**Kick-off: 400 W AC servo motor with holding brake**

Our customer is an automation brand that sells drives and motors online to small machine builders. It needs a flat 400 W, 200 V AC servo motor with incremental encoder and power-off holding brake. We plan 30,000 a year.

**Output.** 1.27 N m at 3000 rpm, 3.82 N m peak, 5000 rpm maximum. The drive supplies 200 V, 2.6 A continuous and 8 A peak. Rotor inertia: at most 0.5 kg cm².

**Brake.** On 24 V less 10 %, it must release; without current it holds rated torque. The held shaft may rock by 1.5° at most.

**Encoder.** 8192 counts a turn, 5 V, RS-485.

**Shaft loads.** 245 N across the shaft, 5 mm from its tip, and 68 N along it either way. Bearings last 15,000 h at 3000 rpm.

**Machine interface.** An 80 mm square seat with a 70 mm pilot bore for an h7 pilot 3 mm high, and four M6 screws on a 90 mm circle, fitted from the motor's side. Shaft 14 h6, 30 mm long, with a 5 x 5 x 16 key.

**Room.** Motors stand side by side at 90 mm pitch. Length behind the seat is at most 135 mm. On the cable side, rigid parts may reach 65 mm from the shaft's axis. Mass: at most 3 kg.

**Environment.** 0 to 40 °C, IP55 except at the shaft opening and plugs.

**Parcels and returns.** People lift motors by their cables. The power cable must take 100 N and the encoder cable 30 N without straining inner joints. A damaged encoder lead must be replaceable without resetting the encoder's angle.

**Our shop.** We make small motors. Our stamping dies deliver one piece a stroke, and assembly is by hand, so parts must find their own place.

**Design reasoning**

**1. What governs the sizes**

Rated output is 1.27 N m × 314 rad/s = 399 W. The shaft load sits 25 mm before the mounting face. The other governing cases are 3.82 N m peak, a power-off hold at 1.27 N m, and a cable pulled by hand.

**2. Use the whole 80 mm square**

A 60 mm body would scale the 33.2 mm rotor to 25 mm. At equal shear stress the 35 mm core would grow to 35/0.75² = 62 mm, and the motor from 118.5 to about 145 mm, beyond the 135 mm allowed. I therefore keep an 80 mm body. Its corners are scooped to 25.5 mm from the centre lines, so M6 heads can be reached behind an 8 mm flange.

From the front come bracket, frame, rear bracket, brake housing and encoder cover. Putting brake and encoder in one chamber would save a wall, but lining dust would reach the code disc. The brake housing's rear wall separates them. The encoder base closes its opening to a 10.8 mm bore round a 10 mm shaft.

**3. Closed slots, with coils wound outside**

Twelve teeth face eight poles. Winding with a needle through the bore would need slot openings, which raise cogging. Instead the teeth hang together at the bore by 0.5 mm bridges, and a separate yoke closes the outside. Coils are wound on one-piece bobbins and pushed on from outside. The bridges leak some magnet flux. Star, yoke and rotor sheets each need their own die and strip, because our dies yield one piece a stroke.

Each phase has 4 × 65 = 260 turns of 0.56 mm wire. With about 1 T in the gap, 2.12 × 0.866 × 260 × 2 × 1 × 0.035 × 0.0168 ≈ 0.56 N m/A. I use 0.55 for hot magnets. With 0.06 N m of drag, rated torque takes 1.33/0.55 = 2.4 A. No-load line voltage at 5000 rpm is 0.55 × 524/1.73 = 167 V.

At 8 A, coils of 64 turns would give 3.87 − 0.06 = 3.81 N m, just short of 3.82. The 65th turn makes it 3.87 × 65/64 − 0.06 = 3.87 N m, or about 3.85 because the iron saturates a little more, still to be proved on a hot motor. It fits the same slot, but adds 1/64 to the voltage, about 3 V at 5000 rpm under load.

**4. A rotor that stays together and light**

Eight N38SH magnets, 3.2 mm thick, sit between ridges of a laminated core under glass tape. At 5000 rpm their total mass of 68 g puts 0.068 × 524² × 0.0148/6.28 = 44 N into the band, or 8 MPa over 5.6 mm². The gap to the 34 mm stator bore is 0.4 mm a side. A brass ring at each end gives metal to drill for balance.

**5. Keep that gap concentric**

The 6063 frame is shrunk on the yoke with 0.1 mm. At 75 K warmer, 0.1 − 0.061 expansion − 0.019 bore tolerance leaves 0.02 mm, and a pin keys the yoke as well. Shrinking moves the frame's ends, so both registers are bored after potting, true to the stator's bore. The brackets have js6 spigots in these H7 bores, at most 0.02 mm off centre.

**6. Stop shaft pushes at the front**

A 6202 is fixed between a bracket lip and a screwed retainer. Its inner ring lies between shaft collar and snap ring, so a blow on the shaft is stopped before the encoder. A 6001 floats behind, preloaded to 78 N, more than the 68 N thrust.

The front bearing carries 245 × 85.5/55 = 381 N. With thrust and preload its equivalent load is 0.56 × 381 + 1.9 × 146 ≈ 490 N. A rating of 7.7 kN gives (7700/490)³ = 3,880 million turns, about 21,500 h. The C45 shaft sees about 21 MPa in bending at the snap ring's groove; even tripled by that notch, it is far below a fatigue strength of some 250 MPa.

**7. A brake with two faces**

Six springs of 27.5 N press an armature on a lining disc, and the disc on a fixed side plate. New torque is 2 × 0.4 × 165 × 0.0236 = 3.1 N m. One face would give 1.56 N m, too little reserve for a glazed lining. Twelve splines let the disc float.

Play adds up to 0.08/12 + 0.15/29 + 0.02/5 rad = 0.9°. The air gap is 0.15 mm. At 21.6 V and hot, I estimate 350 N of pull against 165 N. It falls to about 220 N at 0.25 mm, which leaves roughly 0.1 mm for tolerance and wear.

**8. Set the encoder once**

A disc of 2048 lines gives 8192 counts. Its hub slides on the shaft until a foil sets 0.2 mm to the mask, then a set screw locks it on a flat. Slots in the base trim electrical zero. The base is screwed to the brake housing, not the cover. The lead's cores lie once round the board, so the cover lifts off and the lead unplugs without touching that setting.

The encoder board must gain a transceiver and a controller that puts the sensor's counts and commutation signals on the lead's one data pair; their room and heat have to be worked out.

**9. Cables people will pull**

A ferrule is crimped on the power jacket. Its 8.6 mm collar lies under the gland's neck and passes the pull through the gland's base and its two screws to the rear bracket. The earth core has a spare loop, so it would be the last to strain. On the encoder cable, a squeezed grommet alone would hold by friction. If it slipped, a motor lifted by this cable could fall on a foot, so the cable has a crimped ferrule too. Its 7.4 mm collar lies under the clamp's 6.3 mm bore, and the clamp's two screws take the pull to the cover. The grommet has a well for the collar; its rim is squeezed and seals, and its oblong shape keeps it from turning.

An O-ring seals each of the four housing seams. The gland's flat seat crosses two seams, so it needs a sponge gasket and sealant there.

**10. Making it at 30,000 a year**

- Brackets, brake housing and cover: die-cast A380, with fits turned and seats milled. All have draft for the dies, and the three deeper ones have cored ears.
- Frame: extruded, because its outline is constant.
- Cores: 70 sheets of 0.5 mm each, interlocked by half-sheared pegs.
- Bobbins, brake spool, gland base and clamp: moulded PBT-GF30; encoder base: PPS-GF40; gland nut: PA6.
- Friction disc: lining compound pressed in a mould, then faced to thickness.
- Brake body and hub: pressed and sintered; armature: stamped and ground, since its thickness helps set the gap; side plate: stamped, with its rubbing face ground flat.
- Shaft, encoder hub and balance rings: turned.
- Bought: bearings, magnets, wire, optics, connectors, O-rings and screws.

**11. Assembly and service**

1. Push the wound bobbins on the star, press on the yoke and solder the connection board.
2. Shrink on the frame, pin, pot, finish its registers and paint.
3. Solder the phase leads, attach earth and close the frame with the rear bracket.
4. Build and balance the rotor; fit it in the front bracket.
5. Guide the stator over it and tighten two M4 x 65 screws.
6. Test the brake on the bench and screw it on. Add hub, circlip and housing, with two M4 x 95 screws.
7. Set the encoder, plug in its lead, close the cover and fit both cable exits.

Lever notches in both brackets help to part the tight spigots.

**12. Check against the brief**

| Target | Verdict |
|---|---|
| 1.27 N m at 3000 rpm, 2.6 A | About 2.4 A; heating to be tested |
| 3.82 N m at 8 A | Not shown: by estimate 3.91 less 0.06 N m of drag, 3.85 N m; under 1% in reserve, to be worked out with the weakest magnets and tested on a hot motor; if short, the 35 mm stack must grow, which costs voltage |
| 5000 rpm on 200 V | 167 V unloaded with hot magnets, more when cold; about 195 V at rated torque, and likely just over 200 V while the magnets are cold and some 9% stronger; the drive must then weaken the field or limit torque, which the customer has yet to confirm; to be tested |
| Inertia 0.5 kg cm² | Met by estimate, 0.43 |
| Brake holds 1.27 N m | 3.1 N m new; to be tested |
| Release at 24 V less 10 % | To be tested hot and worn |
| Rock 1.5° | 0.9° at nominal sizes; to be tested at the tolerance limits |
| 8192 counts, 5 V, RS-485 | Missed so far: 2048 × 4 counts on 5 V, but the board still lacks an RS-485 transceiver and a controller, both to be tried on the drive |
| Shaft loads, 15,000 h | Fatigue life met by calculation, 21,500 h; the grease's life in a hot motor has to be worked out |
| Machine interface | Met: 80 mm square, pilot 70 h7 x 3 mm, four 7 mm holes on 90 mm, open to the motor's side; shaft 14 h6 x 30 mm, key 5 x 5 x 16 |
| 90 mm pitch | Met, 80.1 mm over the label |
| 135 mm length | Met, 118.5 mm |
| 65 mm on cable side | Met, 57.5 mm |
| 3 kg | Met by estimate, about 2.6 kg |
| 0 to 40 °C | Encoder estimated at 81 °C; to be tested |
| IP55 | To be tested |
| Cable pulls | Ferrules rated 150 N for power and 60 N for the encoder; both exits to be tested |
| Lead change without resetting | Met, the base stays screwed to the brake housing |
| 30,000 a year | Not shown: 2.1 million strokes a year on each core die; press hours, hand work and cost to be worked out |
| Parts find their own place | Most do, by spigots, dowel, pegs and ridges; the friction disc needs a mandrel and the code disc a microscope, both to be tried by hand |

The weak spots are the brake's small wear allowance, the sealant at the crossed seams, the voltage reserve at 5000 rpm under load, narrow when hot and likely gone when cold, and the peak torque, which has under 1% in reserve.

The model that follows still has the old encoder board. It holds up the release until it is changed and tested, and so do the tests of the peak torque and of the encoder cable's ferrule, the customer's answer on 5000 rpm, and a sum of how many emergency stops the brake's 0.1 mm allows.

design.py (build123d, millimetres) builds the pieces and their assembly, and ends with product, the parts list, where each made piece names the folder of its shop programs. Its other words: bodies: what moves as one, the first standing still; joins: how the copies of a body hold; joints: a tree, each at 0 in the pose drawn; after: joints that move first; stops: copies that meet at the end of a range; springs: their two ends; cables: drawn only; order: each copy with the way it comes from, and how far; show: about six seconds of the product at work; stands: false if it is held, hung or bolted down; mounted: what a wall, door or bench holds; carries: the load of its use; yearly: how many are made in a year; spec: the ratings, loads, sizes and flows of such a product; drives: what moves each axis; tools: tool points with their payload; tolerances: datums, sizes and fits that matter, by piece. Part 1 of 3:

FILE: design.py
"""Flat 400 W, 200 V AC servo motor with holding brake and incremental encoder.

Pieces on the motor's axis are built along z, which runs from the flange face to the rear; y is up.
"""
import functools
import math

from build123d import *


# Body: a square with scooped corners, in five sections
SIDE = 80
SCOOP = 25.5  # from the centre lines to the walls of the corner scoops
SCOOP_R = 7
EDGE_R = 2
FRONT_L = 11
FRAME_L = 51.5
REAR_L = 5.5
HOUSING_L = 31.5
COVER_L = 19
REAR_Z = FRONT_L + FRAME_L
HOUSING_Z = REAR_Z + REAR_L
COVER_Z = HOUSING_Z + HOUSING_L
LENGTH = COVER_Z + COVER_L
SEAM = 0.3  # broken edge at a seam
SCREW_U, SCREW_V = 21, 35.5  # tie screws lie in a pinwheel, the cover's screws in its mirror image
TIE_AT = [(-SCREW_U, SCREW_V), (SCREW_V, SCREW_U), (SCREW_U, -SCREW_V), (-SCREW_V, -SCREW_U)]
COVER_AT = [(-x, y) for x, y in TIE_AT]
MOTOR_TIES, HOUSING_TIES = TIE_AT[1::2], TIE_AT[::2]  # two end on the rear bracket, two hold the brake housing as well
DOWEL_D, DOWEL_FIT, DOWEL_L, DOWEL_HOLE, DOWEL_DEEP = 3, 0.01, 12, 3.1, 4  # clocks frame, rear bracket and brake housing
FRAME_DOWEL_HOLE = 3.2  # drilled before the shrink fit moves it
DOWEL_AT = COVER_AT[0]
PRY_W, PRY_L, PRY_DEEP = 7, 1, 1.5  # notches for a lever, in both sides of both brackets
CLEAR = {2.5: 2.9, 3: 3.4, 4: 4.5}  # clearance holes

# Die castings
STOCK = 0.5  # on machined faces
DRAFT_FLANGE, DRAFT_NECK, DRAFT_REAR, DRAFT_HOUSING, DRAFT_COVER, DRAFT_CORE = 1.7, 2.7, 2, 0.9, 1.1, 3
RIB_T = 2.4
BOSS_D = 7.5
ROOT_R = 0.5  # where ribs, bosses and spigots rise

# Spigots, each with an O-ring
REGISTER_D = 73  # H7
REGISTER_L = 4
SPIGOT_L = 3.5
FIT = 0.05  # off a spigot's diameter, H7/f7
BRACKET_FIT = 0  # the two spigots that centre the bearings in the frame have a transition fit, H7/js6
REGISTER_STOCK = 0.1  # the shrink fit widens the frame, so its registers are bored after potting, true to the stator's bore
CORD = 1
GROOVE_W, GROOVE_DEEP, GROOVE_LAND = 1.4, 0.78, 0.2
LEAD = 0.3  # lead-in chamfer

# Mounting face: flange 80, pilot 70 h7, four M6 on PCD 90
FLANGE_T = 8
FLANGE_R = 6.5
BOLT_PCD, BOLT_HOLE = 90, 7
PILOT_D, PILOT_H = 69.985, 3
RECESS_D = 50
RETAINER_T, RETAINER_GAP = 1, 0.3  # its rim stands off the floor, so that the screws clamp even the narrowest bearing
RECESS_Z, RETAINER_THREAD = RETAINER_T + RETAINER_GAP, 5.7  # blind threads
RETAINER_D, RETAINER_BORE = 49.4, 19
RETAINER_CAP_D, RETAINER_CAP_H = 26, 1
RETAINER_PCD = 43
RETAINER_ANGLES = (90, 210, 330)

# Bearings: bore, outside, width, outside of the inner ring
FRONT_BEARING = (15, 35, 11, 21.4)  # 6202, fixed
REAR_BEARING = (12, 28, 8, 17.1)  # 6001, floating
REAR_BEARING_Z = 56.5
LIP_D, LIP_T = 29, 1.5  # behind the front bearing
FRONT_RING_D, FRONT_RING_BORE, FRONT_RING_LAND = 17.3, 14.3, 1.2  # plain bright ring before the front bearing; it takes a push on the shaft
FRONT_RING_GAP, FRONT_RING_GAP_ANGLE = 1.5, 215
WAVE_OD, WAVE_ID, WAVE_T, WAVE_H = 27.6, 21, 0.4, 1.4  # 130 N/mm and 2 high when free: 78 N as fitted, more than the rated thrust
WAVE_PRESS = 0.3

# Stator: 12 teeth, 65 turns of 0.56 wire on each, four coils in series a phase, star
# The teeth hang together at the bore and are pressed into a separate yoke, so the coils are wound beforehand and pushed on from outside
# The closed slots keep cogging near 1 % of the rated torque; with the magnets at 100 C, 0.55 N m/A and 3.91 N m at 8 A
TEETH = 12
FIRST_TOOTH = 75  # degrees; a slot lies under the lead window
TOOTH_ANGLES = [FIRST_TOOTH + 360 / TEETH * k for k in range(TEETH)]
SHEET, SHEETS = 0.5, 70
STACK_Z, STACK_L = 17, SHEET * SHEETS
STATOR_D, STATOR_BORE = 74, 34
REAR_REGISTER_D = STATOR_D + 2 * REGISTER_STOCK  # H7
DIMPLE_D, DIMPLE_H, DIMPLE_FIT = 1.5, 0.25, 0.02  # half-sheared pegs interlock the sheets in the die
TOOTH_DIMPLE_X, YOKE_DIMPLE_X, ROTOR_DIMPLE_R = 26, 35, 10.6
SHRINK_FIT = 0.1  # in an H6 bore, 0.02 is left at the least when the frame is 75 K warmer
LOCK_PIN_L, LOCK_NOTCH_W, LOCK_NOTCH_DEEP = 4, 3.1, 1.1  # a pin under the label keys the yoke to the frame
TOOTH_W, TIP_X, YOKE_X, BRIDGE_L, BRIDGE_T = 6, 18.5, 32, 2.5, 0.5
TOOTH_SEAT_X, TOOTH_FIT, TOOTH_PLAY = 33, 0.02, 0.02  # the teeth end in notches of the yoke
BOBBIN_WALL, BOBBIN_PLAY, BOBBIN_LEAN, FLANGE_DRAFT = 0.8, 0.05, 0.13, 0.6
BOBBIN_IN_W, BOBBIN_OUT_W, BOBBIN_IN_H, BOBBIN_OUT_H, BARREL_R = 9.74, 16.5, 3, 5.7, 1.1  # both flanges stand out beyond the wire
PIN_D, PIN_L, PIN_X, PIN_Y, PIN_Z, PIN_FIT, PIN_COLLAR_D = 1, 6.8, 32.4, 3.5, 1, 0.01, 1.5
BLOCK_X, BLOCK_W, BLOCK_H = 33.7, 10, 4  # carries the pins
COIL_GAPS = (1, 0.7)  # between two coils, at the bore and at the yoke; resin fills them
RING_D, RING_BORE, RING_T = 68, 36, 1.2  # connection board
RING_Z = STACK_Z + STACK_L + BOBBIN_OUT_H
RING_NOTCH_W, RING_NOTCH_Y = 6.4, 29.6
LANES = (19.6, 23.8, 28)  # radius of the links of U, V and W
LEAD_RADII = (LANES[1], LANES[1], LANES[2])  # the phase leads' lands, 6 mm or more from the bearing's boss
PIN_R, PIN_SPREAD = math.hypot(PIN_X, PIN_Y), math.degrees(math.atan2(PIN_Y, PIN_X))
PIN_HOLE, LEAD_HOLE = 1.2, 1.2
POTTING_COVER = 1.8  # over the board, so that its pins and links lie in resin
LEAD_BAY_R, LEAD_BAY_ANGLES = (21.3, 30.8), (60, 134)  # left open in the resin, to solder the phase leads
EARTH_R, EARTH_ANGLE, EARTH_BOSS_H, LUG_ANGLE = 23.5, 147, 1.3, 42  # earth point inside the rear bracket

# Rotor: 8 poles
POLES = 8
CORE_D, CORE_BORE, CORE_FIT = 26.4, 16, 0.04
TAB_W, TAB_Y, TAB_PLAY, TAB_FLOOR = 3, 7, 0.05, 6.8  # the core's tab runs in a keyway, so a pole stands over the encoder's flat
RIDGE_W, RIDGE_H = 1, 0.7  # between the magnets
MAGNET_T, MAGNET_ARC, GLUE = 3.2, 39, 0.04
ROTOR_D = 33.2  # over the band
BALANCE_D, BALANCE_T = 32, 3.5  # with them the rotor has 0.43 kg cm2
BALANCE_RECESS_D, BALANCE_RECESS = 24, 0.4  # room for the last sheet's pegs

# Shaft: 14 h6 x 30 with a DIN 6885 key 5 x 5
SHAFT_D, SHAFT_OUT, SHAFT_CHAMFER = 13.995, 30, 0.7
CENTRE_D = 2.5
REAR_CENTRE_D, CENTRE_PILOT_D, CENTRE_PILOT_L = 3.35, 1.25, 3.5  # 60 degree centres with a pilot hole
KEY_W, KEY_L, KEY_DEEP = 5, 16, 3
KEY_FIT = 0.02  # the key is tight in a P9 keyway
K5 = 0.005  # over a bearing's bore
COLLAR_D, RELIEVED_D, BRAKE_SEAT_D, STUB_D = 19, 11.4, 10, 6
SLIP, STUB_SLIP = 0.02, 0.01  # off the shaft under the brake's and the encoder's hub
HUB_Z, STUB_Z, SHAFT_END = 87, 102.5, 114.5
HUB_KEY_W, HUB_KEY_L, HUB_KEY_DEEP = 3, 8, 1.8
CLIP_D, CLIP_T, CLIP_SLOT = 9.6, 1, 1.1  # DIN 471 10 x 1
FLAT_Y, FLAT_L = 2.5, 5  # for the set screw of the encoder's hub

# Hot and at 21.6 V the magnet pulls 350 N across the new gap, 220 N at 0.25 and 170 N at 0.3
BRAKE_D, BRAKE_BORE, BRAKE_L = 66, 18, 19
WINDOW_ID, WINDOW_OD, YOKE_T = 31, 50, 4  # room for the coil
BRAKE_PCD = 58
MOUNT_ANGLES, SPACER_ANGLES, SPRING_ANGLES = (45, 165, 285), (105, 225, 345), range(15, 360, 60)
SPRING_D, SPRING_WIRE, SPRING_COILS, SPRING_FREE = 4.5, 0.75, 9, 15.2
POCKET_D, POCKET_L = 4.8, 11
AIR_GAP = 0.15
GRIND = 0.1
ARMATURE_T, DISC_T, PLATE_T = 4 - 2 * GRIND, 2.6, 2 - GRIND
DISC_D, DISC_RING_D, DISC_STOCK, PLATE_BORE, HEAD_NOTCH = 51.5, 43, 0.2, 34, 6.5
DISC_RELIEF, DISC_COLLAR_D, DISC_COLLAR_H = 0.2, 31, 4.4
SPACER_D, SPACER_BORE, SPACER_L, SPACER_PLAY = 5.5, 3.2, AIR_GAP + ARMATURE_T + DISC_T, 0.15
SPACER_THREAD = 8.4  # the screws bite while the springs are still slack
HUB_L, HUB_NOSE_D, HUB_NOSE_L, HUB_LEAD = 9, 16.4, 4.3, 0.6
SPLINES, SPLINE_W, SPLINE_ROOT_D, SPLINE_TIP_D = 12, 3, 22, 26
HUB_PLAY, SPLINE_ROOM = 0.08, 0.2  # on the flanks, and at root and tip; with key and armature the held shaft rocks by 0.9 degrees
SPOOL_L, SPOOL_WALL, SPOOL_D, WINDING_D = 14, 1, 49.2, 48.6
POLE_Z = HOUSING_Z + BRAKE_L
GATE_W, TONGUE_Y = 6.4, 32.4  # the spool's tongue and its socket drop into this gap of the outer pole
BRAKE_SOCKET_W, BRAKE_SOCKET_L, BRAKE_SOCKET_H, BRAKE_SOCKET_Y = 6, 6, 3.6, 28.8
BRAKE_PITCH, BRAKE_PIN_D, BRAKE_PIN_L, BRAKE_WRAP_D = 2, 0.6, 2.3, 1.1
BRAKE_PLUG_W, BRAKE_PLUG_L, BRAKE_PLUG_H, BRAKE_PLUG_OUT = 4.6, 7, 2.2, 2.5
BRAKE_LEAD_Z = YOKE_T + SPOOL_WALL + BRAKE_SOCKET_H / 2  # behind the rear bracket
BRAKE_WINDOW_W, BRAKE_WINDOW_L = 7, 3.6  # the plug goes in through the housing

# Encoder: 2048 lines, read in transmitted light
WALL_Z, SEAT_Z = 30, 32.5  # the brake housing's dust wall
SEAT_D, BASE_PILOT_D, BASE_PILOT_H, BASE_PLAY = 66, 24, 2.5, 0.05
BASE_Z = HOUSING_Z + SEAT_Z
BASE_D, BASE_H, BASE_WALL, BASE_BORE = 41.4, 8, 1.5, 10.8
WING_X, WING_END, WING_W, WING_SLOT = 29, 32.4, 13, 8.4  # the slots trim electrical zero by 5 degrees each way
POST_PCD, POST_D, POST_HOLE = 44, 5, 1.9
PEG_X, PEG_D, PEG_HOLE = 19.9, 1.2, 1.25  # locate the board
CODE_D, CODE_BORE, CODE_T, TRACK_R = 36, 12, 1, 15
CODE_HUB_Z, CODE_FLANGE_D, HUB_SCREW_L = STUB_Z + 0.5, 18, 3  # the hub slides on the shaft until its set screw locks it
CODE_HUB_L, HUB_SCREW_Z = SHAFT_END - CODE_HUB_Z, SHAFT_END - FLAT_L / 2
EMITTER_D, EMITTER_H, LEG_D, LEG_PITCH, LEG_R = 4, 2.8, 0.45, 2.54, 20
SOCKET_H, MASK_W, MASK_L, MASK_T, MASK_SUNK = 4.5, 6.5, 6, 0.5, 0.3  # the mask lies in a pocket over the emitter
OPTICAL_GAP = 0.2  # chrome to chrome, set on a foil; 0.13 when the motor is hot
CODE_Z = BASE_Z + SOCKET_H + MASK_T + OPTICAL_GAP
BOARD_D, BOARD_BORE, BOARD_T, BOARD_HOLE, LEG_HOLE = 52, 14, 1.6, 2.4, 0.8
BOARD_Z = BASE_Z + BASE_H
HEADER_Y, HEADER_W, HEADER_L, HEADER_H, HEADER_PITCH, PLUG_FIT = 15, 9.5, 4.2, 4.2, 1.25, 0.04
COVER_WALL, COVER_THREAD = 2.5, 7
PASS_W, PASS_L = 9.5, 4  # the board plug passes this slot of the cover
LOOP_R = 29.2  # the encoder's cores lie once round the board, so that the cover lifts off
NOTCH_L, NOTCH_R = 5, 3.4

# Cable exits
GLAND_Z = 59.5
GLAND_W, GLAND_FROM, GLAND_STEP, GLAND_TO = 20, 52.5, 68, 79
GLAND_H, TAIL_H = 6, 5  # above the body
GLAND_WALL, GLAND_RIM, SKIRT_T = 1.4, 2.8, 0.8
GASKET_T, GASKET_FREE, GASKET_PLAY, GASKET_WAIST, GASKET_WEB = 1.3, 2, 0.1, 4, 3  # sponge, squeezed by 0.7 with 0.1 MPa
GLAND_SUNK, GLAND_MARGIN, GLAND_SEAT_R = 0.5, 0.4, 2  # one flat seat across three housings, below their draft and seams
GLAND_LIFT, FOOT_D = GASKET_T - GLAND_SUNK, 4.8  # two feet and a skirt all round stand on the seat and set the gasket's squeeze
GLAND_SCREW_X, GLAND_SCREW_Z, GLAND_SCREW_H = 7.5, REAR_Z + REAR_L / 2, 3.5
NECK_D, NECK_PITCH, NECK_BORE, NECK_H, NECK_RELIEF = 11, 1, 7.3, 12.5, 1.5
NUT_AF, NUT_FROM, NUT_HEX, NUT_TO = 14, 7, 12, 17.5
NUT_THREAD, NUT_CONE = 6.2, (7.7, 9)
SEAL_D, SEAL_TIP, SEAL_BORE, SEAL_H, SEAL_CONE = 9.8, 8.4, 6.8, 3.7, 0.7  # the nut's cone squeezes it by 0.6
FERRULE_D, FERRULE_BORE, FERRULE_L, FERRULE_COLLAR_D, FERRULE_COLLAR_T = 7.2, 6.7, 7.5, 8.6, 0.3  # crimped into the jacket, and wider than the neck's bore
FERRULE_H, FERRULE_GRIP, FERRULE_PLAY = GLAND_H - GLAND_WALL, 4, 0.1  # its collar lies under the neck, so the base takes a pull on the cable
WINDOW_W, WINDOW_L, WINDOW_Z = 8, 3.5, 58.25  # for the phase leads and earth
BUSH_WALL, BUSH_FIT, PHASE_BUSH_L, BRAKE_BUSH_L = 0.3, 0.1, 3, 2  # line the ways of the leads
LUG_T, LUG_REACH, BARREL_L, LOCK_D, LOCK_T, SEALANT_T = 0.5, 8.5, 4, 6, 0.4, 0.8
CLAMP_Z, CLAMP_W, CLAMP_L, CLAMP_H, CLAMP_R = 108, 24, 13, 9, 3.5
CLAMP_SUNK, CLAMP_SCREW_X, CLAMP_SCREW_H, HEAD_ROOM = 0.6, 9, 5.5, 5.4
GROMMET_D, GROMMET_TIP, GROMMET_H, GROMMET_SQUEEZE, GROMMET_BORE = 10, 9, 5, 0.7, 5.6
GROMMET_LONG = 3  # it is so much longer than wide, to cover the slot and not to turn
SIGNAL_FERRULE_D, SIGNAL_FERRULE_BORE, SIGNAL_FERRULE_L, SIGNAL_COLLAR_D = 6.2, 5.7, 2.5, 7.4  # its collar lies under the clamp's bore, so the clamp takes a pull on the encoder cable
POWER_D, SIGNAL_D, CORE_WIRE, BRAKE_WIRE, SIGNAL_WIRE = 7, 6, 1.5, 1.3, 0.9
SLEEVE_D, SLEEVE_L = 8.4, 15
WAY_PITCH = 6.35  # Universal MATE-N-LOK, two rows of three
LABEL_W, LABEL_H, LABEL_T, LABEL_Z = 23, 33, 0.1, 34

UP = (Align.CENTER, Align.CENTER, Align.MIN)
DOWN = (Align.CENTER, Align.CENTER, Align.MAX)


def polar(r, angle):
    return r * math.cos(math.radians(angle)), r * math.sin(math.radians(angle))


def circle_of(pcd, angles):
    return [polar(pcd / 2, a) for a in angles]


def slope(depth, degrees):
    return depth * math.tan(math.radians(degrees))


def drawn(points, plane=Plane.XZ):
    """A closed outline, by default of (radius, z); a third number rounds that corner."""
    with BuildSketch() as sketch:
        with BuildLine():
            Polyline(*[p[:2] for p in points], close=True)
        make_face()
        for radius in sorted({p[2] for p in points if len(p) > 2}):
            rounded = [p[:2] for p in points if len(p) > 2 and p[2] == radius]
            fillet([v for v in sketch.vertices() if any(math.dist((v.X, v.Y), p) < 0.001 for p in rounded)], radius)
    return plane * sketch.sketch


def chips(contour, air):
    """What a lathe takes off down to this contour, coming from z = air."""
    return drawn([*contour, (contour[-1][0], air), (contour[0][0], air)])


def spigot(d, shoulder, length, fit=FIT):
    """Contour of a spigot for a bore d, from its tip to the rim of its shoulder."""
    r, way = (d - fit) / 2, math.copysign(1, length)
    return [(r - LEAD, shoulder + length), (r, shoulder + length - way * 2 * LEAD), (r, shoulder), (0.62 * SIDE, shoulder)]


def groove(d, shoulder, way):
    """Floor radius and flanks of the O-ring's groove beside a shoulder."""
    return d / 2 - GROOVE_DEEP, *sorted((shoulder + way * GROOVE_LAND, shoulder + way * (GROOVE_LAND + GROOVE_W)))


def groove_section(r, z0, z1):
    return drawn([(r, z0), (r + 2, z0), (r + 2, z1), (r, z1)])


def roots(part):
    """The sharp inside corners of a piece."""
    sides = {}
    for face in part.faces():
        for edge in face.edges():
            sides.setdefault(edge, []).append(face.normal_at(edge @ 0.5))
    corners = [(edge, normals) for edge, normals in sides.items() if len(normals) == 2 and normals[0].dot(normals[1]) < 0.9]
    return [edge for edge, (a, b) in corners if part.is_inside(edge @ 0.5 + (a - b).normalized() * 0.03)]


def body_corners():
    """Corners of the body's outline with their radii."""
    quarter = [(SIDE / 2, SCOOP, EDGE_R), (SCOOP, SCOOP, SCOOP_R), (SCOOP, SIDE / 2, EDGE_R)]
    return [(c * x - s * y, s * x + c * y, r) for c, s in ((1, 0), (0, 1), (-1, 0), (0, -1)) for x, y, r in quarter]


def body_outline(z):
    return drawn(body_corners(), Plane.XY.offset(z))


def body_block(z, length, angle):
    """A length of the body's outline that narrows toward the rear."""
    with BuildPart() as block:
        extrude(body_outline(z), length, dir=(0, 0, 1))
        draft(block.faces().filter_by(Plane.XY, reverse=True), Plane.XY.offset(z), angle)
    return block.part


def top_face(z):
    """The body's upper side at z, looking out of it."""
    return Plane((0, SIDE / 2, z), x_dir=(1, 0, 0), z_dir=(0, 1, 0))


def gland_seat(start):
    """What is milled for the gland's gasket from a housing that begins at this z."""
    with BuildPart() as seat:
        with BuildSketch(top_face((GLAND_FROM + GLAND_TO) / 2 - start)):
            RectangleRounded(GLAND_W + 2 * GLAND_MARGIN, GLAND_TO - GLAND_FROM + 2 * GLAND_MARGIN, GLAND_SEAT_R)
        extrude(amount=GLAND_SUNK, both=True)
    return seat.part


def pry_notches(z, way):
    """Two notches that are open toward the seam at z and go this way into a bracket."""
    with BuildPart() as notches:
        with BuildSketch(Plane.XY.offset(z + way * PRY_L)):
            with GridLocations(SIDE, 0, 2, 1):
                RectangleRounded(2 * PRY_DEEP, PRY_W, ROOT_R)
        extrude(amount=-way * (PRY_L + STOCK), taper=-5)
    return notches.part


# Turned contours of the housings, each in its own piece
REGISTER_R, FRONT_SEAT_R, REAR_SEAT_R = REGISTER_D / 2, FRONT_BEARING[1] / 2, REAR_BEARING[1] / 2
PILOT_CUT = [(PILOT_D / 2 - LEAD, -PILOT_H), (PILOT_D / 2, LEAD - PILOT_H), (PILOT_D / 2, 0), (0.7 * SIDE, 0)]
FRONT_BORE_CUT = [
    (RECESS_D / 2 + 0.5, -PILOT_H), (RECESS_D / 2, 0.5 - PILOT_H), (RECESS_D / 2, RECESS_Z), (FRONT_SEAT_R + LEAD, RECESS_Z),
    (FRONT_SEAT_R, RECESS_Z + LEAD), (FRONT_SEAT_R, FRONT_BEARING[2]), (LIP_D / 2, FRONT_BEARING[2]), (LIP_D / 2, FRONT_BEARING[2] + LIP_T + 0.5)]
FRONT_SPIGOT_CUT, FRONT_GROOVE = spigot(REGISTER_D, FRONT_L, SPIGOT_L, BRACKET_FIT), groove(REGISTER_D, FRONT_L, 1)
SHOULDER_R = REGISTER_R - REGISTER_STOCK
STATOR_SHOULDER = [(STATOR_D / 2, STACK_Z - FRONT_L), (SHOULDER_R, STACK_Z - FRONT_L)]
FRONT_REGISTER_CUT = [(REGISTER_R + LEAD, 0), (REGISTER_R, LEAD), (REGISTER_R, SPIGOT_L), (SHOULDER_R, SPIGOT_L + REGISTER_STOCK)]
REAR_REGISTER_CUT = [
    (REAR_REGISTER_D / 2 + LEAD, FRAME_L), (REAR_REGISTER_D / 2, FRAME_L - LEAD),
    (REAR_REGISTER_D / 2, FRAME_L - REGISTER_L), (STATOR_D / 2, FRAME_L - REGISTER_L - REGISTER_STOCK)]
FRAME_BORE = [*REAR_REGISTER_CUT, *STATOR_SHOULDER, *FRONT_REGISTER_CUT[::-1]]
BOSS_Z = REAR_BEARING_Z - REAR_Z
WAVE_SEAT_Z = BOSS_Z + REAR_BEARING[2] + WAVE_H
SHAFT_HOLE_R = 7
STATOR_SPIGOT_CUT, STATOR_GROOVE = spigot(REAR_REGISTER_D, 0, -REGISTER_L, BRACKET_FIT), groove(REAR_REGISTER_D, 0, -1)
REAR_BORE_CUT = [(REAR_SEAT_R + LEAD, BOSS_Z), (REAR_SEAT_R, BOSS_Z + LEAD), (REAR_SEAT_R, WAVE_SEAT_Z), (SHAFT_HOLE_R, WAVE_SEAT_Z), (SHAFT_HOLE_R, REAR_L + 1)]
REAR_SPIGOT_CUT, REAR_GROOVE = spigot(REGISTER_D, REAR_L, SPIGOT_L), groove(REGISTER_D, REAR_L, 1)
BRAKE_SEAT_CUT = [(BRAKE_D / 2 + LEAD, REAR_L + SPIGOT_L), (BRAKE_D / 2, REAR_L + SPIGOT_L - LEAD), (BRAKE_D / 2, REAR_L), (SHAFT_HOLE_R - 1, REAR_L)]
REGISTER_CUT = [(REGISTER_R + LEAD, 0), (REGISTER_R, LEAD), (REGISTER_R, REGISTER_L), (REGISTER_R - 1, REGISTER_L + 1)]
MOUTH_CUT = [(0.62 * SIDE, 0), *REGISTER_CUT]
HOUSING_SPIGOT_CUT, HOUSING_GROOVE = spigot(REGISTER_D, HOUSING_L, SPIGOT_L), groove(REGISTER_D, HOUSING_L, 1)
ENCODER_SEAT_CUT = [
    (SEAT_D / 2, HOUSING_L + SPIGOT_L), (SEAT_D / 2, SEAT_Z), (BASE_PILOT_D / 2 + LEAD, SEAT_Z), (BASE_PILOT_D / 2, SEAT_Z - LEAD), (BASE_PILOT_D / 2, WALL_Z - 0.5)]
TIE_HEAD_D, TIE_HEAD_L = 7.4, 4.5  # pockets in the brake housing and the cover
GLAND_THREAD, CLAMP_THREAD, REAR_WEB = 6, 5.8, 2.5
EARTH_AT, EARTH_Z = polar(EARTH_R, EARTH_ANGLE), REAR_Z + REAR_WEB - EARTH_BOSS_H


@functools.cache
def front_bracket_casting():
    tip, lip, web, hollow = FRONT_L + SPIGOT_L, FRONT_BEARING[2] + LIP_T, 4, 0.5
    with BuildPart() as casting:
        with BuildSketch(Plane.XY.offset(FLANGE_T)):
            RectangleRounded(SIDE, SIDE, FLANGE_R)
        extrude(amount=-FLANGE_T - STOCK, taper=DRAFT_FLANGE)
        add(body_block(FLANGE_T, FRONT_L + STOCK - FLANGE_T, DRAFT_NECK))
        chamfer(casting.faces().sort_by(Axis.Z)[-1].edges(), STOCK + SEAM)
        Cylinder(PILOT_D / 2, 4 * FRONT_L, mode=Mode.SUBTRACT)
        revolve(drawn([  # pilot, web, bearing boss and spigot
            (35.4, -PILOT_H), (35.55, -STOCK), (37.1, 0), (37.1, FRONT_L + STOCK), (36.9, tip), (34.5, tip), (34.2, 9), (32.4, hollow, 1.2), (28, hollow, 1.2),
            (27.2, web, 1.5), (21, web, 1.5), (20.3, lip, 0.8), (13.9, lip), (14.1, FRONT_BEARING[2] - STOCK), (16.6, FRONT_BEARING[2] - STOCK, 0.8),
            (17.15, RECESS_Z - STOCK), (24.35, RECESS_Z - STOCK, 0.8), (24.65, -PILOT_H)]), Axis.Z)
        with BuildSketch(Plane.XY):  # six ribs
            with PolarLocations(27, 6, 30):
                Rectangle(16, RIB_T + 0.6)
        ribs = extrude(amount=9.5, taper=DRAFT_CORE, mode=Mode.PRIVATE)
        add(ribs - Cylinder(26, 2, align=UP, mode=Mode.PRIVATE))
        with Locations([(x, y, 2) for x, y in circle_of(RETAINER_PCD, RETAINER_ANGLES)]):
            Cone(3.4, 3, 7.5, align=UP)
        fillet([edge for edge in roots(casting.part) if math.hypot((edge @ 0.5).X, (edge @ 0.5).Y) < REGISTER_R + 1], ROOT_R)
        with Locations((0, 0, -STOCK)), PolarLocations(BOLT_PCD / 2, 4, 45):
            Cone(BOLT_HOLE / 2 - 0.3, BOLT_HOLE / 2 - 0.75, FLANGE_T + STOCK, align=UP, mode=Mode.SUBTRACT)
        with Locations([(x, y, FRONT_L + STOCK) for x, y in COVER_AT]):  # the ears without a screw are cored out
            Cone(2.3, 2.8, 8, align=DOWN, mode=Mode.SUBTRACT)
        with Locations([(x, y, FRONT_L + STOCK) for x, y in TIE_AT]):  # cored for the tap drill
            Cone(1.1, 1.45, 8, align=DOWN, mode=Mode.SUBTRACT)
        add(pry_notches(FRONT_L, -1), mode=Mode.SUBTRACT)
    return casting.part


def make_front_bracket():
    with BuildPart() as bracket:
        add(front_bracket_casting())
        revolve(chips(PILOT_CUT, -2 * PILOT_H), Axis.Z, mode=Mode.SUBTRACT)
        revolve(chips([*FRONT_BORE_CUT, (0, FRONT_BORE_CUT[-1][1])], -2 * PILOT_H), Axis.Z, mode=Mode.SUBTRACT)
        revolve(chips(FRONT_SPIGOT_CUT, 2 * FRONT_L), Axis.Z, mode=Mode.SUBTRACT)
        revolve(groove_section(*FRONT_GROOVE), Axis.Z, mode=Mode.SUBTRACT)
        with PolarLocations(BOLT_PCD / 2, 4, 45):
            Hole(BOLT_HOLE / 2)
        with Locations(TIE_AT):
            Hole(4 / 2)
        with Locations((0, 0, RECESS_Z)), Locations(circle_of(RETAINER_PCD, RETAINER_ANGLES)):
            Hole(2.5 / 2, RETAINER_THREAD + 0.8)
    return bracket.part


def retainer_faces():
    """Back and front face of the pressed retainer, from the axis outward, with the radii of their bends."""
    t, cap, seat, lean = RETAINER_T, RETAINER_CAP_D / 2, FRONT_SEAT_R + 0.05, RETAINER_T * math.tan(math.pi / 8)
    back = [(cap, -RETAINER_CAP_H, t), (cap + RETAINER_CAP_H, 0, 2 * t), (seat, 0, t), (seat + t, t, 2 * t)]
    return back, [(r + lean, z - t, 3 * t - bend) for r, z, bend in back]


def make_bearing_retainer():
    back, front = retainer_faces()
    with BuildPart() as retainer:
        revolve(drawn([(RETAINER_BORE / 2, back[0][1]), *back, (RETAINER_D / 2, back[-1][1]),
                       (RETAINER_D / 2, front[-1][1]), *front[::-1], (RETAINER_BORE / 2, front[0][1])]), Axis.Z)
        with Locations(circle_of(RETAINER_PCD, RETAINER_ANGLES)):
            Hole(CLEAR[2.5] / 2)
    return retainer.part


def make_stator_frame():
    with BuildPart() as frame:
        extrude(body_outline(0), FRAME_L, dir=(0, 0, 1))
        revolve(drawn([(0, FRAME_L), *FRAME_BORE, (0, 0)]), Axis.Z, mode=Mode.SUBTRACT)
        with Locations(TIE_AT):
            Hole(CLEAR[4] / 2)
        with Locations((*DOWEL_AT, FRAME_L)):
            Hole(FRAME_DOWEL_HOLE / 2, DOWEL_DEEP)
        with Locations(Plane.YZ.offset(SIDE / 2)), Locations((0, STACK_Z + STACK_L / 2 - FRONT_L)):
            Hole((DOWEL_D - DOWEL_FIT) / 2, LOCK_PIN_L)
        with BuildSketch(top_face(WINDOW_Z - FRONT_L)):
            SlotOverall(WINDOW_W, WINDOW_L)
        extrude(amount=-5, mode=Mode.SUBTRACT)
        add(gland_seat(FRONT_L), mode=Mode.SUBTRACT)
    return frame.part


@functools.cache
def rear_bracket_casting():
    back, tip, web = REAR_L + STOCK, REAR_L + SPIGOT_L, REAR_WEB
    with BuildPart() as casting:
        add(body_block(-STOCK, REAR_L + 2 * STOCK, DRAFT_REAR))
        chamfer(casting.faces().sort_by(Axis.Z)[-1].edges(), STOCK + SEAM)
        Cylinder(36, 4 * REAR_L, mode=Mode.SUBTRACT)
        revolve(drawn([  # bearing boss, web and both spigots
            (6.6, back), (6.3, WAVE_SEAT_Z - STOCK), (13.15, WAVE_SEAT_Z - STOCK, 0.8), (13.65, BOSS_Z), (16.5, BOSS_Z, 0.5), (17.1, web, 1.5), (34.35, web, 1.5),
            (34.8, -REGISTER_L), (37.35, -REGISTER_L), (37.55, -STOCK), (37.05, back), (36.85, tip), (BRAKE_D / 2 - 0.35, tip), (BRAKE_D / 2 - 0.65, back, 0.8)]), Axis.Z)
        with BuildSketch(Plane.XY.offset(web + 0.5)):  # ribs, and a pad for the screws from above
            with PolarLocations(25.5, 3, MOUNT_ANGLES[0]):
                Rectangle(20, RIB_T + 0.4)
            with Locations((0, 32.7)):
                RectangleRounded(21, 4.6, 1.5)
        extrude(amount=-web - 0.3, taper=4)
        with Locations([(x, y, -STOCK) for x, y in circle_of(BRAKE_PCD, MOUNT_ANGLES)]):
            Cone(BOSS_D / 2 - 0.4, BOSS_D / 2 - 0.1, web + 1, align=UP)
        with Locations((*EARTH_AT, EARTH_Z - REAR_Z)):  # left bare for the earth lug
            Cone(LOCK_D / 2 + 0.2, LOCK_D / 2 + 0.4, EARTH_BOSS_H + 0.5, align=UP)
        fillet(roots(casting.part), ROOT_R)
        add(pry_notches(0, 1), mode=Mode.SUBTRACT)
        with BuildSketch(Plane.XY.offset(WINDOW_Z + WINDOW_L / 2 - REAR_Z)):  # the leads pass the spigot here
            with Locations((0, STATOR_D / 2)):
                Rectangle(WINDOW_W + 1, 8)
        extrude(amount=-3, taper=-10, mode=Mode.SUBTRACT)
    return casting.part


def make_rear_bracket():
    with BuildPart() as bracket:
        add(rear_bracket_casting())
        revolve(chips(STATOR_SPIGOT_CUT, -10), Axis.Z, mode=Mode.SUBTRACT)
        revolve(chips([*REAR_BORE_CUT, (0, REAR_BORE_CUT[-1][1])], -10), Axis.Z, mode=Mode.SUBTRACT)
        revolve(chips(REAR_SPIGOT_CUT, 15), Axis.Z, mode=Mode.SUBTRACT)
        revolve(chips(BRAKE_SEAT_CUT, 15), Axis.Z, mode=Mode.SUBTRACT)
        for cut in (STATOR_GROOVE, REAR_GROOVE):
            revolve(groove_section(*cut), Axis.Z, mode=Mode.SUBTRACT)
        with Locations(TIE_AT):
            Hole(CLEAR[4] / 2)
        with Locations(EARTH_AT, *circle_of(BRAKE_PCD, MOUNT_ANGLES)):
            Hole(3 / 2)
        with Locations(DOWEL_AT):
            Hole((DOWEL_D - DOWEL_FIT) / 2)
        add(gland_seat(REAR_Z), mode=Mode.SUBTRACT)
        with Locations(top_face(GLAND_SCREW_Z - REAR_Z)), GridLocations(2 * GLAND_SCREW_X, 0, 2, 1):
            Hole(2.5 / 2, GLAND_THREAD + 1)
    return bracket.part


@functools.cache
def brake_housing_casting():
    back, tip = HOUSING_L + STOCK, HOUSING_L + SPIGOT_L
    with BuildPart() as casting:
        add(body_block(-STOCK, HOUSING_L + 2 * STOCK, DRAFT_HOUSING))
        revolve(drawn([(0, back), (37.05, back), (36.85, tip), (32.7, tip), (32.45, SEAT_Z + STOCK, 0.8), (0, SEAT_Z + STOCK)]), Axis.Z)
        revolve(drawn([(0, -STOCK), (36.15, -STOCK), (35.2, WALL_Z, 1.5), (11.3, WALL_Z), (11.65, SEAT_Z + STOCK), (0, SEAT_Z + STOCK)]), Axis.Z, mode=Mode.SUBTRACT)
        with Locations((WING_X, 0, WALL_Z), (-WING_X, 0, WALL_Z)):  # bosses for the encoder's screws
            Cone(BOSS_D / 2 - 0.3, BOSS_D / 2, 2, align=DOWN)
        fillet(roots(casting.part), ROOT_R)
        with Locations([(x, y, -STOCK) for x, y in TIE_AT]):  # the ears are cored out
            Cone(3.3, 2.35, 27, align=UP, mode=Mode.SUBTRACT)
    return casting.part


def make_brake_housing():
    with BuildPart() as housing:
        add(brake_housing_casting())
        revolve(chips(MOUTH_CUT, -5), Axis.Z, mode=Mode.SUBTRACT)
        revolve(chips(HOUSING_SPIGOT_CUT, 40), Axis.Z, mode=Mode.SUBTRACT)
        revolve(chips([*ENCODER_SEAT_CUT, (0, ENCODER_SEAT_CUT[-1][1])], 40), Axis.Z, mode=Mode.SUBTRACT)
        revolve(groove_section(*HOUSING_GROOVE), Axis.Z, mode=Mode.SUBTRACT)
        with Locations(MOTOR_TIES):
            Cylinder(TIE_HEAD_D / 2, TIE_HEAD_L, align=UP, mode=Mode.SUBTRACT)
        with Locations(HOUSING_TIES):
            Hole(CLEAR[4] / 2)
        with Locations(DOWEL_AT):
            Hole(DOWEL_HOLE / 2, DOWEL_DEEP)
        with Locations((0, 0, HOUSING_L)), Locations(COVER_AT):
            Hole(3 / 2, COVER_THREAD + 1)
        with GridLocations(2 * WING_X, 0, 2, 1):
            Hole(3 / 2)
        with BuildSketch(top_face(BRAKE_LEAD_Z)):
            SlotOverall(BRAKE_WINDOW_W, BRAKE_WINDOW_L)
        extrude(amount=-6, mode=Mode.SUBTRACT)
        add(gland_seat(HOUSING_Z), mode=Mode.SUBTRACT)
    return housing.part


@functools.cache
def encoder_cover_casting():
    floor = COVER_L - COVER_WALL
    with BuildPart() as casting:
        add(body_block(-STOCK, COVER_L + STOCK, DRAFT_COVER))
        fillet(casting.faces().sort_by(Axis.Z)[-1].edges(), 0.8)
        revolve(drawn([(0, -STOCK), (36.15, -STOCK), (35.4, floor, 2), (0, floor)]), Axis.Z, mode=Mode.SUBTRACT)
        with BuildSketch(Plane.XY.offset(floor + 0.5)):  # two ribs keep the threads of the cable clamp blind
            with Locations((0, 34.3)), GridLocations(2 * CLAMP_SCREW_X, 0, 2, 1):
                RectangleRounded(5.6, 6.5, 2.5)
        extrude(amount=REGISTER_L + 1 - floor, taper=2)
        with BuildSketch(Plane.XY.offset(COVER_L - NOTCH_L)):  # notches for the screws' heads
            with PolarLocations(0, 4), Locations((SCREW_U - NOTCH_R, SCREW_V - NOTCH_R)):
                RectangleRounded(14, 14, NOTCH_R, align=Align.MIN)
        extrude(amount=NOTCH_L + 1, taper=-DRAFT_CORE, mode=Mode.SUBTRACT)
        with Locations([(x, y, -STOCK) for x, y in TIE_AT]):  # the other ears are cored out
            Cone(3, 2.3, floor, align=UP, mode=Mode.SUBTRACT)
    return casting.part


def make_encoder_cover():
    with BuildPart() as cover:
        add(encoder_cover_casting())
        revolve(chips(MOUTH_CUT, -5), Axis.Z, mode=Mode.SUBTRACT)
        with Locations(COVER_AT):
            Hole(CLEAR[3] / 2)
        with Locations(HOUSING_TIES):
            Cylinder(TIE_HEAD_D / 2, TIE_HEAD_L, align=UP, mode=Mode.SUBTRACT)
        with BuildSketch(top_face(CLAMP_Z - COVER_Z)):
            SlotOverall(PASS_W, PASS_L)
        extrude(amount=-7, mode=Mode.SUBTRACT)
        with BuildSketch(top_face(CLAMP_Z - COVER_Z)):  # flat seat of the cable clamp
            RectangleRounded(CLAMP_W + 0.4, CLAMP_L + 0.4, CLAMP_R)
        extrude(amount=-CLAMP_SUNK, mode=Mode.SUBTRACT)
        with Locations(top_face(CLAMP_Z - COVER_Z)):
            Hole(SIGNAL_D / 2 + 0.25, 7)
            with GridLocations(2 * CLAMP_SCREW_X, 0, 2, 1):
                Hole(2.5 / 2, CLAMP_THREAD + 0.8)
    return cover.part


def make_rating_label():
    with BuildPart() as label:
        with BuildSketch():
            RectangleRounded(LABEL_W, LABEL_H, 1)
        extrude(amount=LABEL_T)
    return label.part


def lamination(outline, dimples):
    """One sheet of a core: each dimple is a pit in its front and a peg on its back."""
    with BuildPart() as sheet:
        extrude(outline, SHEET, dir=(0, 0, 1))
        with Locations(dimples):
            Cylinder(DIMPLE_D / 2, SHEET + DIMPLE_H, align=UP)
            Cylinder((DIMPLE_D - DIMPLE_FIT) / 2, DIMPLE_H, align=UP, mode=Mode.SUBTRACT)
    return sheet.part


def round_the_teeth(half):
    """The corners of an outline, from those on the +y side of the tooth that lies along +x."""
    tooth = [(x, -y, *r) for x, y, *r in half[::-1]] + half
    turns = [polar(1, 360 / TEETH * k) for k in range(TEETH)]
    return [(c * x - s * y, s * x + c * y, *r) for c, s in turns for x, y, *r in tooth]


def tooth_corners():
    c, s = polar(1, 180 / TEETH)
    along = lambda r: (r * c + BRIDGE_L / 2 * s, r * s - BRIDGE_L / 2 * c)
    return round_the_teeth([(TOOTH_SEAT_X + TOOTH_FIT, TOOTH_W / 2, 0.4), (TIP_X, TOOTH_W / 2), along((TIP_X - BRIDGE_L / 2 * s) / c), (*along(STATOR_BORE / 2 + BRIDGE_T), 0.25)])


def yoke_corners():
    notch = (TOOTH_W + TOOTH_PLAY) / 2
    corners = round_the_teeth([(TOOTH_SEAT_X, notch, 0.25), (YOKE_X, notch), (YOKE_X, slope(YOKE_X, 180 / TEETH))])
    return [p for k, p in enumerate(corners) if k % 6]  # two neighbours share the corner behind a slot


TOOTH_DIMPLES = circle_of(2 * TOOTH_DIMPLE_X, range(0, 360, 360 // TEETH))
YOKE_DIMPLES, ROTOR_DIMPLES = circle_of(2 * YOKE_DIMPLE_X, range(0, 360, 90)), circle_of(2 * ROTOR_DIMPLE_R, range(45, 360, 90))


def make_stator_lamination():
    teeth = drawn(tooth_corners(), Plane.XY)
    with BuildSketch() as outline:
        add(teeth)
        Circle(STATOR_BORE / 2, mode=Mode.SUBTRACT)
    return lamination(outline.sketch, TOOTH_DIMPLES)


def make_yoke_lamination():
    inside = drawn(yoke_corners(), Plane.XY)
    with BuildSketch() as outline:
        Circle((STATOR_D + SHRINK_FIT) / 2)
        add(inside, mode=Mode.SUBTRACT)
        with PolarLocations(STATOR_D / 2, 1, -FIRST_TOOTH):
            RectangleRounded(2 * LOCK_NOTCH_DEEP, LOCK_NOTCH_W, 0.25, mode=Mode.SUBTRACT)
    return lamination(outline.sketch, YOKE_DIMPLES)


# A bobbin and its coil lie along +x, about the middle of the stack
BOBBIN_FROM, BOBBIN_TO = TIP_X + BOBBIN_PLAY, YOKE_X - BOBBIN_PLAY
TUNNEL_W, TUNNEL_L = TOOTH_W + BOBBIN_PLAY, STACK_L + 2 * (DIMPLE_H + BOBBIN_PLAY)
BARREL_W, BARREL_H = (size + 2 * (BOBBIN_LEAN + BOBBIN_WALL) for size in (TUNNEL_W, TUNNEL_L))
COIL_FROM = BOBBIN_FROM + BOBBIN_WALL + slope(BOBBIN_IN_W / 2, FLANGE_DRAFT)
COIL_TO = BOBBIN_TO - BOBBIN_WALL - slope(BOBBIN_OUT_W / 2, FLANGE_DRAFT)
BLOCK_TOP = STACK_L / 2 + BLOCK_H


def bobbin_body():
    """Barrel, both flanges and the block for the pins."""
    with BuildPart() as body:
        with BuildSketch(Plane.YZ.offset(BOBBIN_FROM)):
            RectangleRounded(BARREL_W, BARREL_H, BARREL_R)
        extrude(amount=BOBBIN_TO - BOBBIN_FROM)
        for back, crest, width, height in ((BOBBIN_FROM, COIL_FROM, BOBBIN_IN_W, BOBBIN_IN_H), (BOBBIN_TO, COIL_TO, BOBBIN_OUT_W, BOBBIN_OUT_H)):
            edge = back + math.copysign(BOBBIN_WALL, crest - back)
            extrude(drawn([(back, -width / 2), (back, width / 2), (edge, width / 2), (crest, 0), (edge, -width / 2)], Plane.XY), STACK_L / 2 + height, both=True)
        with Locations((BOBBIN_TO, 0, BLOCK_TOP)):
            Box(BLOCK_X - BOBBIN_TO, BLOCK_W, BLOCK_TOP - TUNNEL_L / 2, align=(Align.MIN, Align.CENTER, Align.MAX))
    return body.part


def make_bobbin():
    with BuildPart() as bobbin:
        add(bobbin_body())
        for x, lean in ((BOBBIN_FROM, BOBBIN_LEAN), (BOBBIN_TO, 0)):  # the tunnel's wide mouth leads onto the tooth
            with BuildSketch(Plane.YZ.offset(x)):
                RectangleRounded(TUNNEL_W + 2 * lean, TUNNEL_L + 2 * lean, BARREL_R - BOBBIN_WALL)
        loft(ruled=True, mode=Mode.SUBTRACT)
        with Locations((PIN_X, PIN_Y, BLOCK_TOP), (PIN_X, -PIN_Y, BLOCK_TOP)):
            Box(4, 1.6, BOBBIN_OUT_H, align=UP, mode=Mode.SUBTRACT)  # the wire's way to its pin
            Hole((PIN_D - PIN_FIT) / 2, BLOCK_H - PIN_Z)
    return bobbin.part


def coil_body(more=0.0):
    """A coil's outside: it grows toward the yoke as the slot widens."""
    with BuildPart() as body:
        for x, gap in zip((COIL_FROM - more, COIL_TO + more), COIL_GAPS):
            build = slope(x, 180 / TEETH) - gap / 2 - BARREL_W / 2 + more / 3
            with BuildSketch(Plane.YZ.offset(x)):
                RectangleRounded(BARREL_W + 2 * build, BARREL_H + 2 * build, BARREL_R + build)
        loft(ruled=True)
    return body.part


def make_stator_coil():
    with BuildPart() as coil:
        add(coil_body())
        with BuildSketch(Plane.YZ):
            RectangleRounded(BARREL_W, BARREL_H, BARREL_R)
        extrude(amount=YOKE_X, mode=Mode.SUBTRACT)
        with BuildSketch(Plane.YZ.offset(PIN_X - PIN_D / 2)):  # start and finish, led to their pins
            with Locations((PIN_Y, BLOCK_TOP + 0.4), (-PIN_Y, BLOCK_TOP + 0.4)):
                Circle(0.3)
        extrude(amount=-2)
    return coil.part


def make_stator_potting():
    """Resin, poured under vacuum, fills the slots and covers coils, pins and board; it leads their heat to the frame."""
    middle, stack = STACK_Z + STACK_L / 2, STACK_L / 2
    front, boss, spigot_tip, board = FRONT_L - middle, FRONT_BEARING[2] + LIP_T + 0.5 - middle, FRONT_L + SPIGOT_L + 0.3 - middle, RING_Z - middle
    top, bore, nest, rim = board + RING_T + POTTING_COVER, STATOR_BORE / 2 + 0.1, RING_BORE / 2 - 0.4, RING_D / 2 + 0.4
    with BuildPart() as wound:
        add(bobbin_body())
        add(coil_body(0.15))
        with Locations((PIN_X, PIN_Y, BLOCK_TOP), (PIN_X, -PIN_Y, BLOCK_TOP)):
            Cylinder(PIN_COLLAR_D / 2, BOBBIN_OUT_H - BLOCK_H, align=UP)
            Cylinder(PIN_D / 2, PIN_L + PIN_Z - BLOCK_H, align=UP)
    with BuildPart() as potting:
        revolve(drawn([(21.2, front), (RING_D / 2, front), (RING_D / 2, spigot_tip), (SHOULDER_R, spigot_tip), (SHOULDER_R, -stack), (RING_D / 2, -stack), (RING_D / 2, stack),
                       (STATOR_D / 2, stack), (STATOR_D / 2, BLOCK_TOP), (rim, BLOCK_TOP), (rim, top), (nest, top), (nest, BLOCK_TOP), (bore, BLOCK_TOP), (bore, boss), (21.2, boss)]), Axis.Z)
        extrude(drawn(tooth_corners(), Plane.XY), stack, both=True, mode=Mode.SUBTRACT)
        extrude(drawn([(-SIDE, -SIDE), (SIDE, -SIDE), (SIDE, SIDE), (-SIDE, SIDE)], Plane.XY) - drawn(yoke_corners(), Plane.XY), stack, both=True, mode=Mode.SUBTRACT)
        with Locations((0, 0, stack)), Locations(YOKE_DIMPLES):
            Cylinder(DIMPLE_D / 2, DIMPLE_H, align=UP, mode=Mode.SUBTRACT)
        with PolarLocations(0, TEETH):
            add(wound.part, mode=Mode.SUBTRACT)
        revolve(drawn([(RING_BORE / 2, board), (RING_D / 2, board), (RING_D / 2, board + RING_T), (RING_BORE / 2, board + RING_T)]), Axis.Z, mode=Mode.SUBTRACT)
        (r0, r1), (start, end) = LEAD_BAY_R, LEAD_BAY_ANGLES
        bay = drawn([(r0, board + RING_T / 2), (r1, board + RING_T / 2), (r1, top), (r0, top)])
        revolve(bay.rotate(Axis.Z, start - FIRST_TOOTH), Axis.Z, end - start, mode=Mode.SUBTRACT)
        with Locations((0, 0, board)), PolarLocations(RING_NOTCH_Y, 1, 90 - FIRST_TOOTH):  # the leads' way from the window
            Box(10, RING_NOTCH_W + 0.4, 10, align=(Align.MIN, Align.CENTER, Align.MIN), mode=Mode.SUBTRACT)
    return potting.part


def make_coil_pin():
    with BuildPart() as pin:
        Cylinder(PIN_D / 2, PIN_L, align=UP)
        chamfer(pin.edges().filter_by(GeomType.CIRCLE), 0.2)
        with Locations((0, 0, BOBBIN_OUT_H - PIN_Z)):  # the board lies on this collar and keeps the pin in its hole
            Cylinder(PIN_COLLAR_D / 2, 0.4, align=DOWN)
    return pin.part


PIN_AT = [polar(PIN_R, a + side * PIN_SPREAD) for a in TOOTH_ANGLES for side in (-1, 1)]
PHASE_AT = [polar(r, a - PIN_SPREAD) for r, a in zip(LEAD_RADII, TOOTH_ANGLES)]

def make_connection_board():
    with BuildPart() as board:
        with BuildSketch():
            Circle(RING_D / 2)
            Circle(RING_BORE / 2, mode=Mode.SUBTRACT)
            with Locations((0, RING_NOTCH_Y)):
                RectangleRounded(RING_NOTCH_W, 10, 1, align=(Align.CENTER, Align.MIN), mode=Mode.SUBTRACT)
            with Locations(PIN_AT):
                Circle(PIN_HOLE / 2, mode=Mode.SUBTRACT)
            with Locations(PHASE_AT):
                Circle(LEAD_HOLE / 2, mode=Mode.SUBTRACT)
        extrude(amount=RING_T)
    return board.part


# Steps of the shaft from its tip: diameter, where it ends
SHAFT_STEPS = [
    (SHAFT_D, -CLIP_SLOT - FRONT_RING_LAND), (FRONT_BEARING[0] + K5, FRONT_BEARING[2]), (COLLAR_D, STACK_Z - BALANCE_T), (CORE_BORE + CORE_FIT, REAR_BEARING_Z),
    (REAR_BEARING[0] + K5, REAR_BEARING_Z + REAR_BEARING[2] + 0.5), (RELIEVED_D, HUB_Z), (BRAKE_SEAT_D - SLIP, STUB_Z), (STUB_D - STUB_SLIP, SHAFT_END)]
SHAFT_CHAMFERS = (SHAFT_CHAMFER, 0.2, LEAD, LEAD, 0.15, 0.15, LEAD, LEAD)
HUB_KEY_Z = HUB_Z + HUB_L / 2
TAB_WAY_Z, TAB_WAY_L = (STACK_Z + REAR_BEARING_Z) / 2, REAR_BEARING_Z - STACK_Z + TAB_W + 1  # open toward the rear


def shaft_contour(steps=SHAFT_STEPS):
    """From tip to tail; each step is chamfered at the end that points away from the collar."""
    points, start = [], -SHAFT_OUT
    for (d, end), c in zip(steps, SHAFT_CHAMFERS):
        if end <= FRONT_BEARING[2]:
            points += [(d / 2 - c, start), (d / 2, start + c), (d / 2, end)]
        else:
            points += [(d / 2, start), (d / 2, end - c), (d / 2 - c, end)]
        start = end
    return points


def make_shaft():
    with BuildPart() as shaft:
        revolve(drawn([(0, slope(CENTRE_D / 2, 60) - SHAFT_OUT), (CENTRE_D / 2, -SHAFT_OUT), *shaft_contour(),
                       (REAR_CENTRE_D / 2, SHAFT_END), (0, SHAFT_END - slope(REAR_CENTRE_D / 2, 60))]), Axis.Z)
        with Locations((0, 0, -SHAFT_OUT), (0, 0, SHAFT_END)):
            Hole(CENTRE_PILOT_D / 2, CENTRE_PILOT_L)
        revolve(groove_section(FRONT_RING_BORE / 2, -CLIP_SLOT, 0), Axis.Z, mode=Mode.SUBTRACT)
        revolve(groove_section(CLIP_D / 2, HUB_Z + HUB_L, HUB_Z + HUB_L + CLIP_SLOT), Axis.Z, mode=Mode.SUBTRACT)
        with Locations((0, FLAT_Y, SHAFT_END)):
            Box(STUB_D, STUB_D, FLAT_L, align=(Align.CENTER, Align.MIN, Align.MAX), mode=Mode.SUBTRACT)
        with BuildSketch(Plane((0, TAB_FLOOR, TAB_WAY_Z), x_dir=(0, 0, 1), z_dir=(0, 1, 0))):
            SlotOverall(TAB_WAY_L, TAB_W + TAB_PLAY)
        with BuildSketch(Plane((0, SHAFT_D / 2 - KEY_DEEP, -SHAFT_OUT), x_dir=(0, 0, 1), z_dir=(0, 1, 0))):
            SlotOverall(2 * KEY_L - KEY_FIT, KEY_W - KEY_FIT)
        with BuildSketch(Plane((0, BRAKE_SEAT_D / 2 - HUB_KEY_DEEP, HUB_KEY_Z), x_dir=(0, 0, 1), z_dir=(0, 1, 0))):
            SlotOverall(HUB_KEY_L, HUB_KEY_W)
        extrude(amount=KEY_W, mode=Mode.SUBTRACT)
    return shaft.part


def make_shaft_key():
    with BuildPart() as key:
        with BuildSketch():
            SlotOverall(2 * KEY_L, KEY_W)
            split(bisect_by=Plane.YZ)
        extrude(amount=KEY_W)
        chamfer(key.faces().sort_by(Axis.Z)[-1].edges() + key.faces().sort_by(Axis.Z)[0].edges(), 0.2)
    return key.part


def make_hub_key():
    with BuildPart() as key:
        with BuildSketch():
            SlotOverall(HUB_KEY_L, HUB_KEY_W)
        extrude(amount=HUB_KEY_W)
    return key.part


def rotor_outline():
    with BuildSketch() as outline:
        Circle(CORE_D / 2)
        with PolarLocations(CORE_D / 2, POLES, 180 / POLES):
            RectangleRounded(2 * RIDGE_H, RIDGE_W, 0.25)
        Circle(CORE_BORE / 2, mode=Mode.SUBTRACT)
        with Locations((0, TAB_Y)):
            RectangleRounded(TAB_W, 2, 0.25, align=(Align.CENTER, Align.MIN))
    return outline.sketch


def make_rotor_lamination():
    return lamination(rotor_outline(), ROTOR_DIMPLES)


def make_magnet():
    inside = CORE_D / 2 + GLUE
    with BuildPart() as magnet:
        section = drawn([(inside, 0), (inside + MAGNET_T, 0), (inside + MAGNET_T, STACK_L), (inside, STACK_L)])
        revolve(section.rotate(Axis.Z, -MAGNET_ARC / 2), Axis.Z, MAGNET_ARC)
    return magnet.part


def tube(outside, bore, length, edge=0):
    with BuildPart() as piece:
        Cylinder(outside / 2, length, align=UP)
        Hole(bore / 2)
        if edge:
            chamfer(piece.edges().filter_by(GeomType.CIRCLE), edge)
    return piece.part


def make_magnet_band():
    return tube(ROTOR_D, CORE_D + 2 * (GLUE + MAGNET_T), STACK_L)


BALANCE_BORE_CUT = [
    (BALANCE_RECESS_D / 2, BALANCE_T), (BALANCE_RECESS_D / 2 - BALANCE_RECESS, BALANCE_T - BALANCE_RECESS),
    (CORE_BORE / 2 + LEAD, BALANCE_T - BALANCE_RECESS), (CORE_BORE / 2, BALANCE_T - BALANCE_RECESS - LEAD)]


def make_balance_ring():
    with BuildPart() as ring:
        add(tube(BALANCE_D, CORE_BORE, BALANCE_T, LEAD))
        revolve(chips([*BALANCE_BORE_CUT, (0, BALANCE_BORE_CUT[-1][1])], 2 * BALANCE_T), Axis.Z, mode=Mode.SUBTRACT)
    return ring.part


def make_front_ring():
    with BuildPart() as ring:
        add(tube(FRONT_RING_D, FRONT_RING_BORE, CLIP_T))
        with PolarLocations(FRONT_RING_D / 2, 1, FRONT_RING_GAP_ANGLE):
            Box(FRONT_RING_D / 2, FRONT_RING_GAP, 2 * CLIP_T, mode=Mode.SUBTRACT)
    return ring.part


def coil_room(length):
    """The brake body's ring-shaped window, with the gap for the socket."""
    with BuildPart() as room:
        with BuildSketch():
            Circle(WINDOW_OD / 2)
            Rectangle(GATE_W, BRAKE_D / 2 + 1, align=(Align.CENTER, Align.MIN))
            Circle(WINDOW_ID / 2, mode=Mode.SUBTRACT)
        extrude(amount=length)
    return room.part


def make_brake_body():
    with BuildPart() as body:
        Cylinder((BRAKE_D - FIT) / 2, BRAKE_L, align=UP)
        chamfer(body.edges().sort_by(Axis.Z)[0], 0.5)
        Hole(BRAKE_BORE / 2)
        with Locations((0, 0, YOKE_T)):
            add(coil_room(BRAKE_L), mode=Mode.SUBTRACT)
        with Locations((0, 0, BRAKE_L)):
            with Locations(circle_of(BRAKE_PCD, SPRING_ANGLES)):
                Hole(POCKET_D / 2, POCKET_L)
            with Locations(circle_of(BRAKE_PCD, MOUNT_ANGLES)):
                Hole(CLEAR[3] / 2)
            with Locations(circle_of(BRAKE_PCD, SPACER_ANGLES)):
                Hole(3 / 2, SPACER_THREAD + 1.5)
    return body.part


SPOOL_BORE_R = WINDOW_ID / 2 + 0.1
SPOOL_BARREL_R = SPOOL_BORE_R + 1.1


def make_brake_spool():
    lean, w = slope(SPOOL_L, 0.6), SPOOL_WALL
    with BuildPart() as spool:
        revolve(drawn([(SPOOL_BORE_R + lean, 0), (SPOOL_D / 2, 0), (SPOOL_D / 2, w - 0.1), (SPOOL_BARREL_R, w, 0.3), (SPOOL_BARREL_R, SPOOL_L - w, 0.3),
                       (SPOOL_D / 2, SPOOL_L - w + 0.1), (SPOOL_D / 2, SPOOL_L), (SPOOL_BORE_R, SPOOL_L)]), Axis.Z)
        with Locations((0, SPOOL_D / 2 - 1)):  # tongue for the socket
            Box(BRAKE_SOCKET_W, TONGUE_Y - SPOOL_D / 2 + 1, w, align=(Align.CENTER, Align.MIN, Align.MIN))
    return spool.part


def brake_ends(y, d, length):
    """Two round ends side by side at the socket's height, from y inward."""
    with BuildPart() as ends:
        with BuildSketch(Plane.XZ.offset(-y)):
            with Locations((0, BRAKE_SOCKET_H / 2)), GridLocations(BRAKE_PITCH, 0, 2, 1):
                Circle(d / 2)
        extrude(amount=length)
    return ends.part
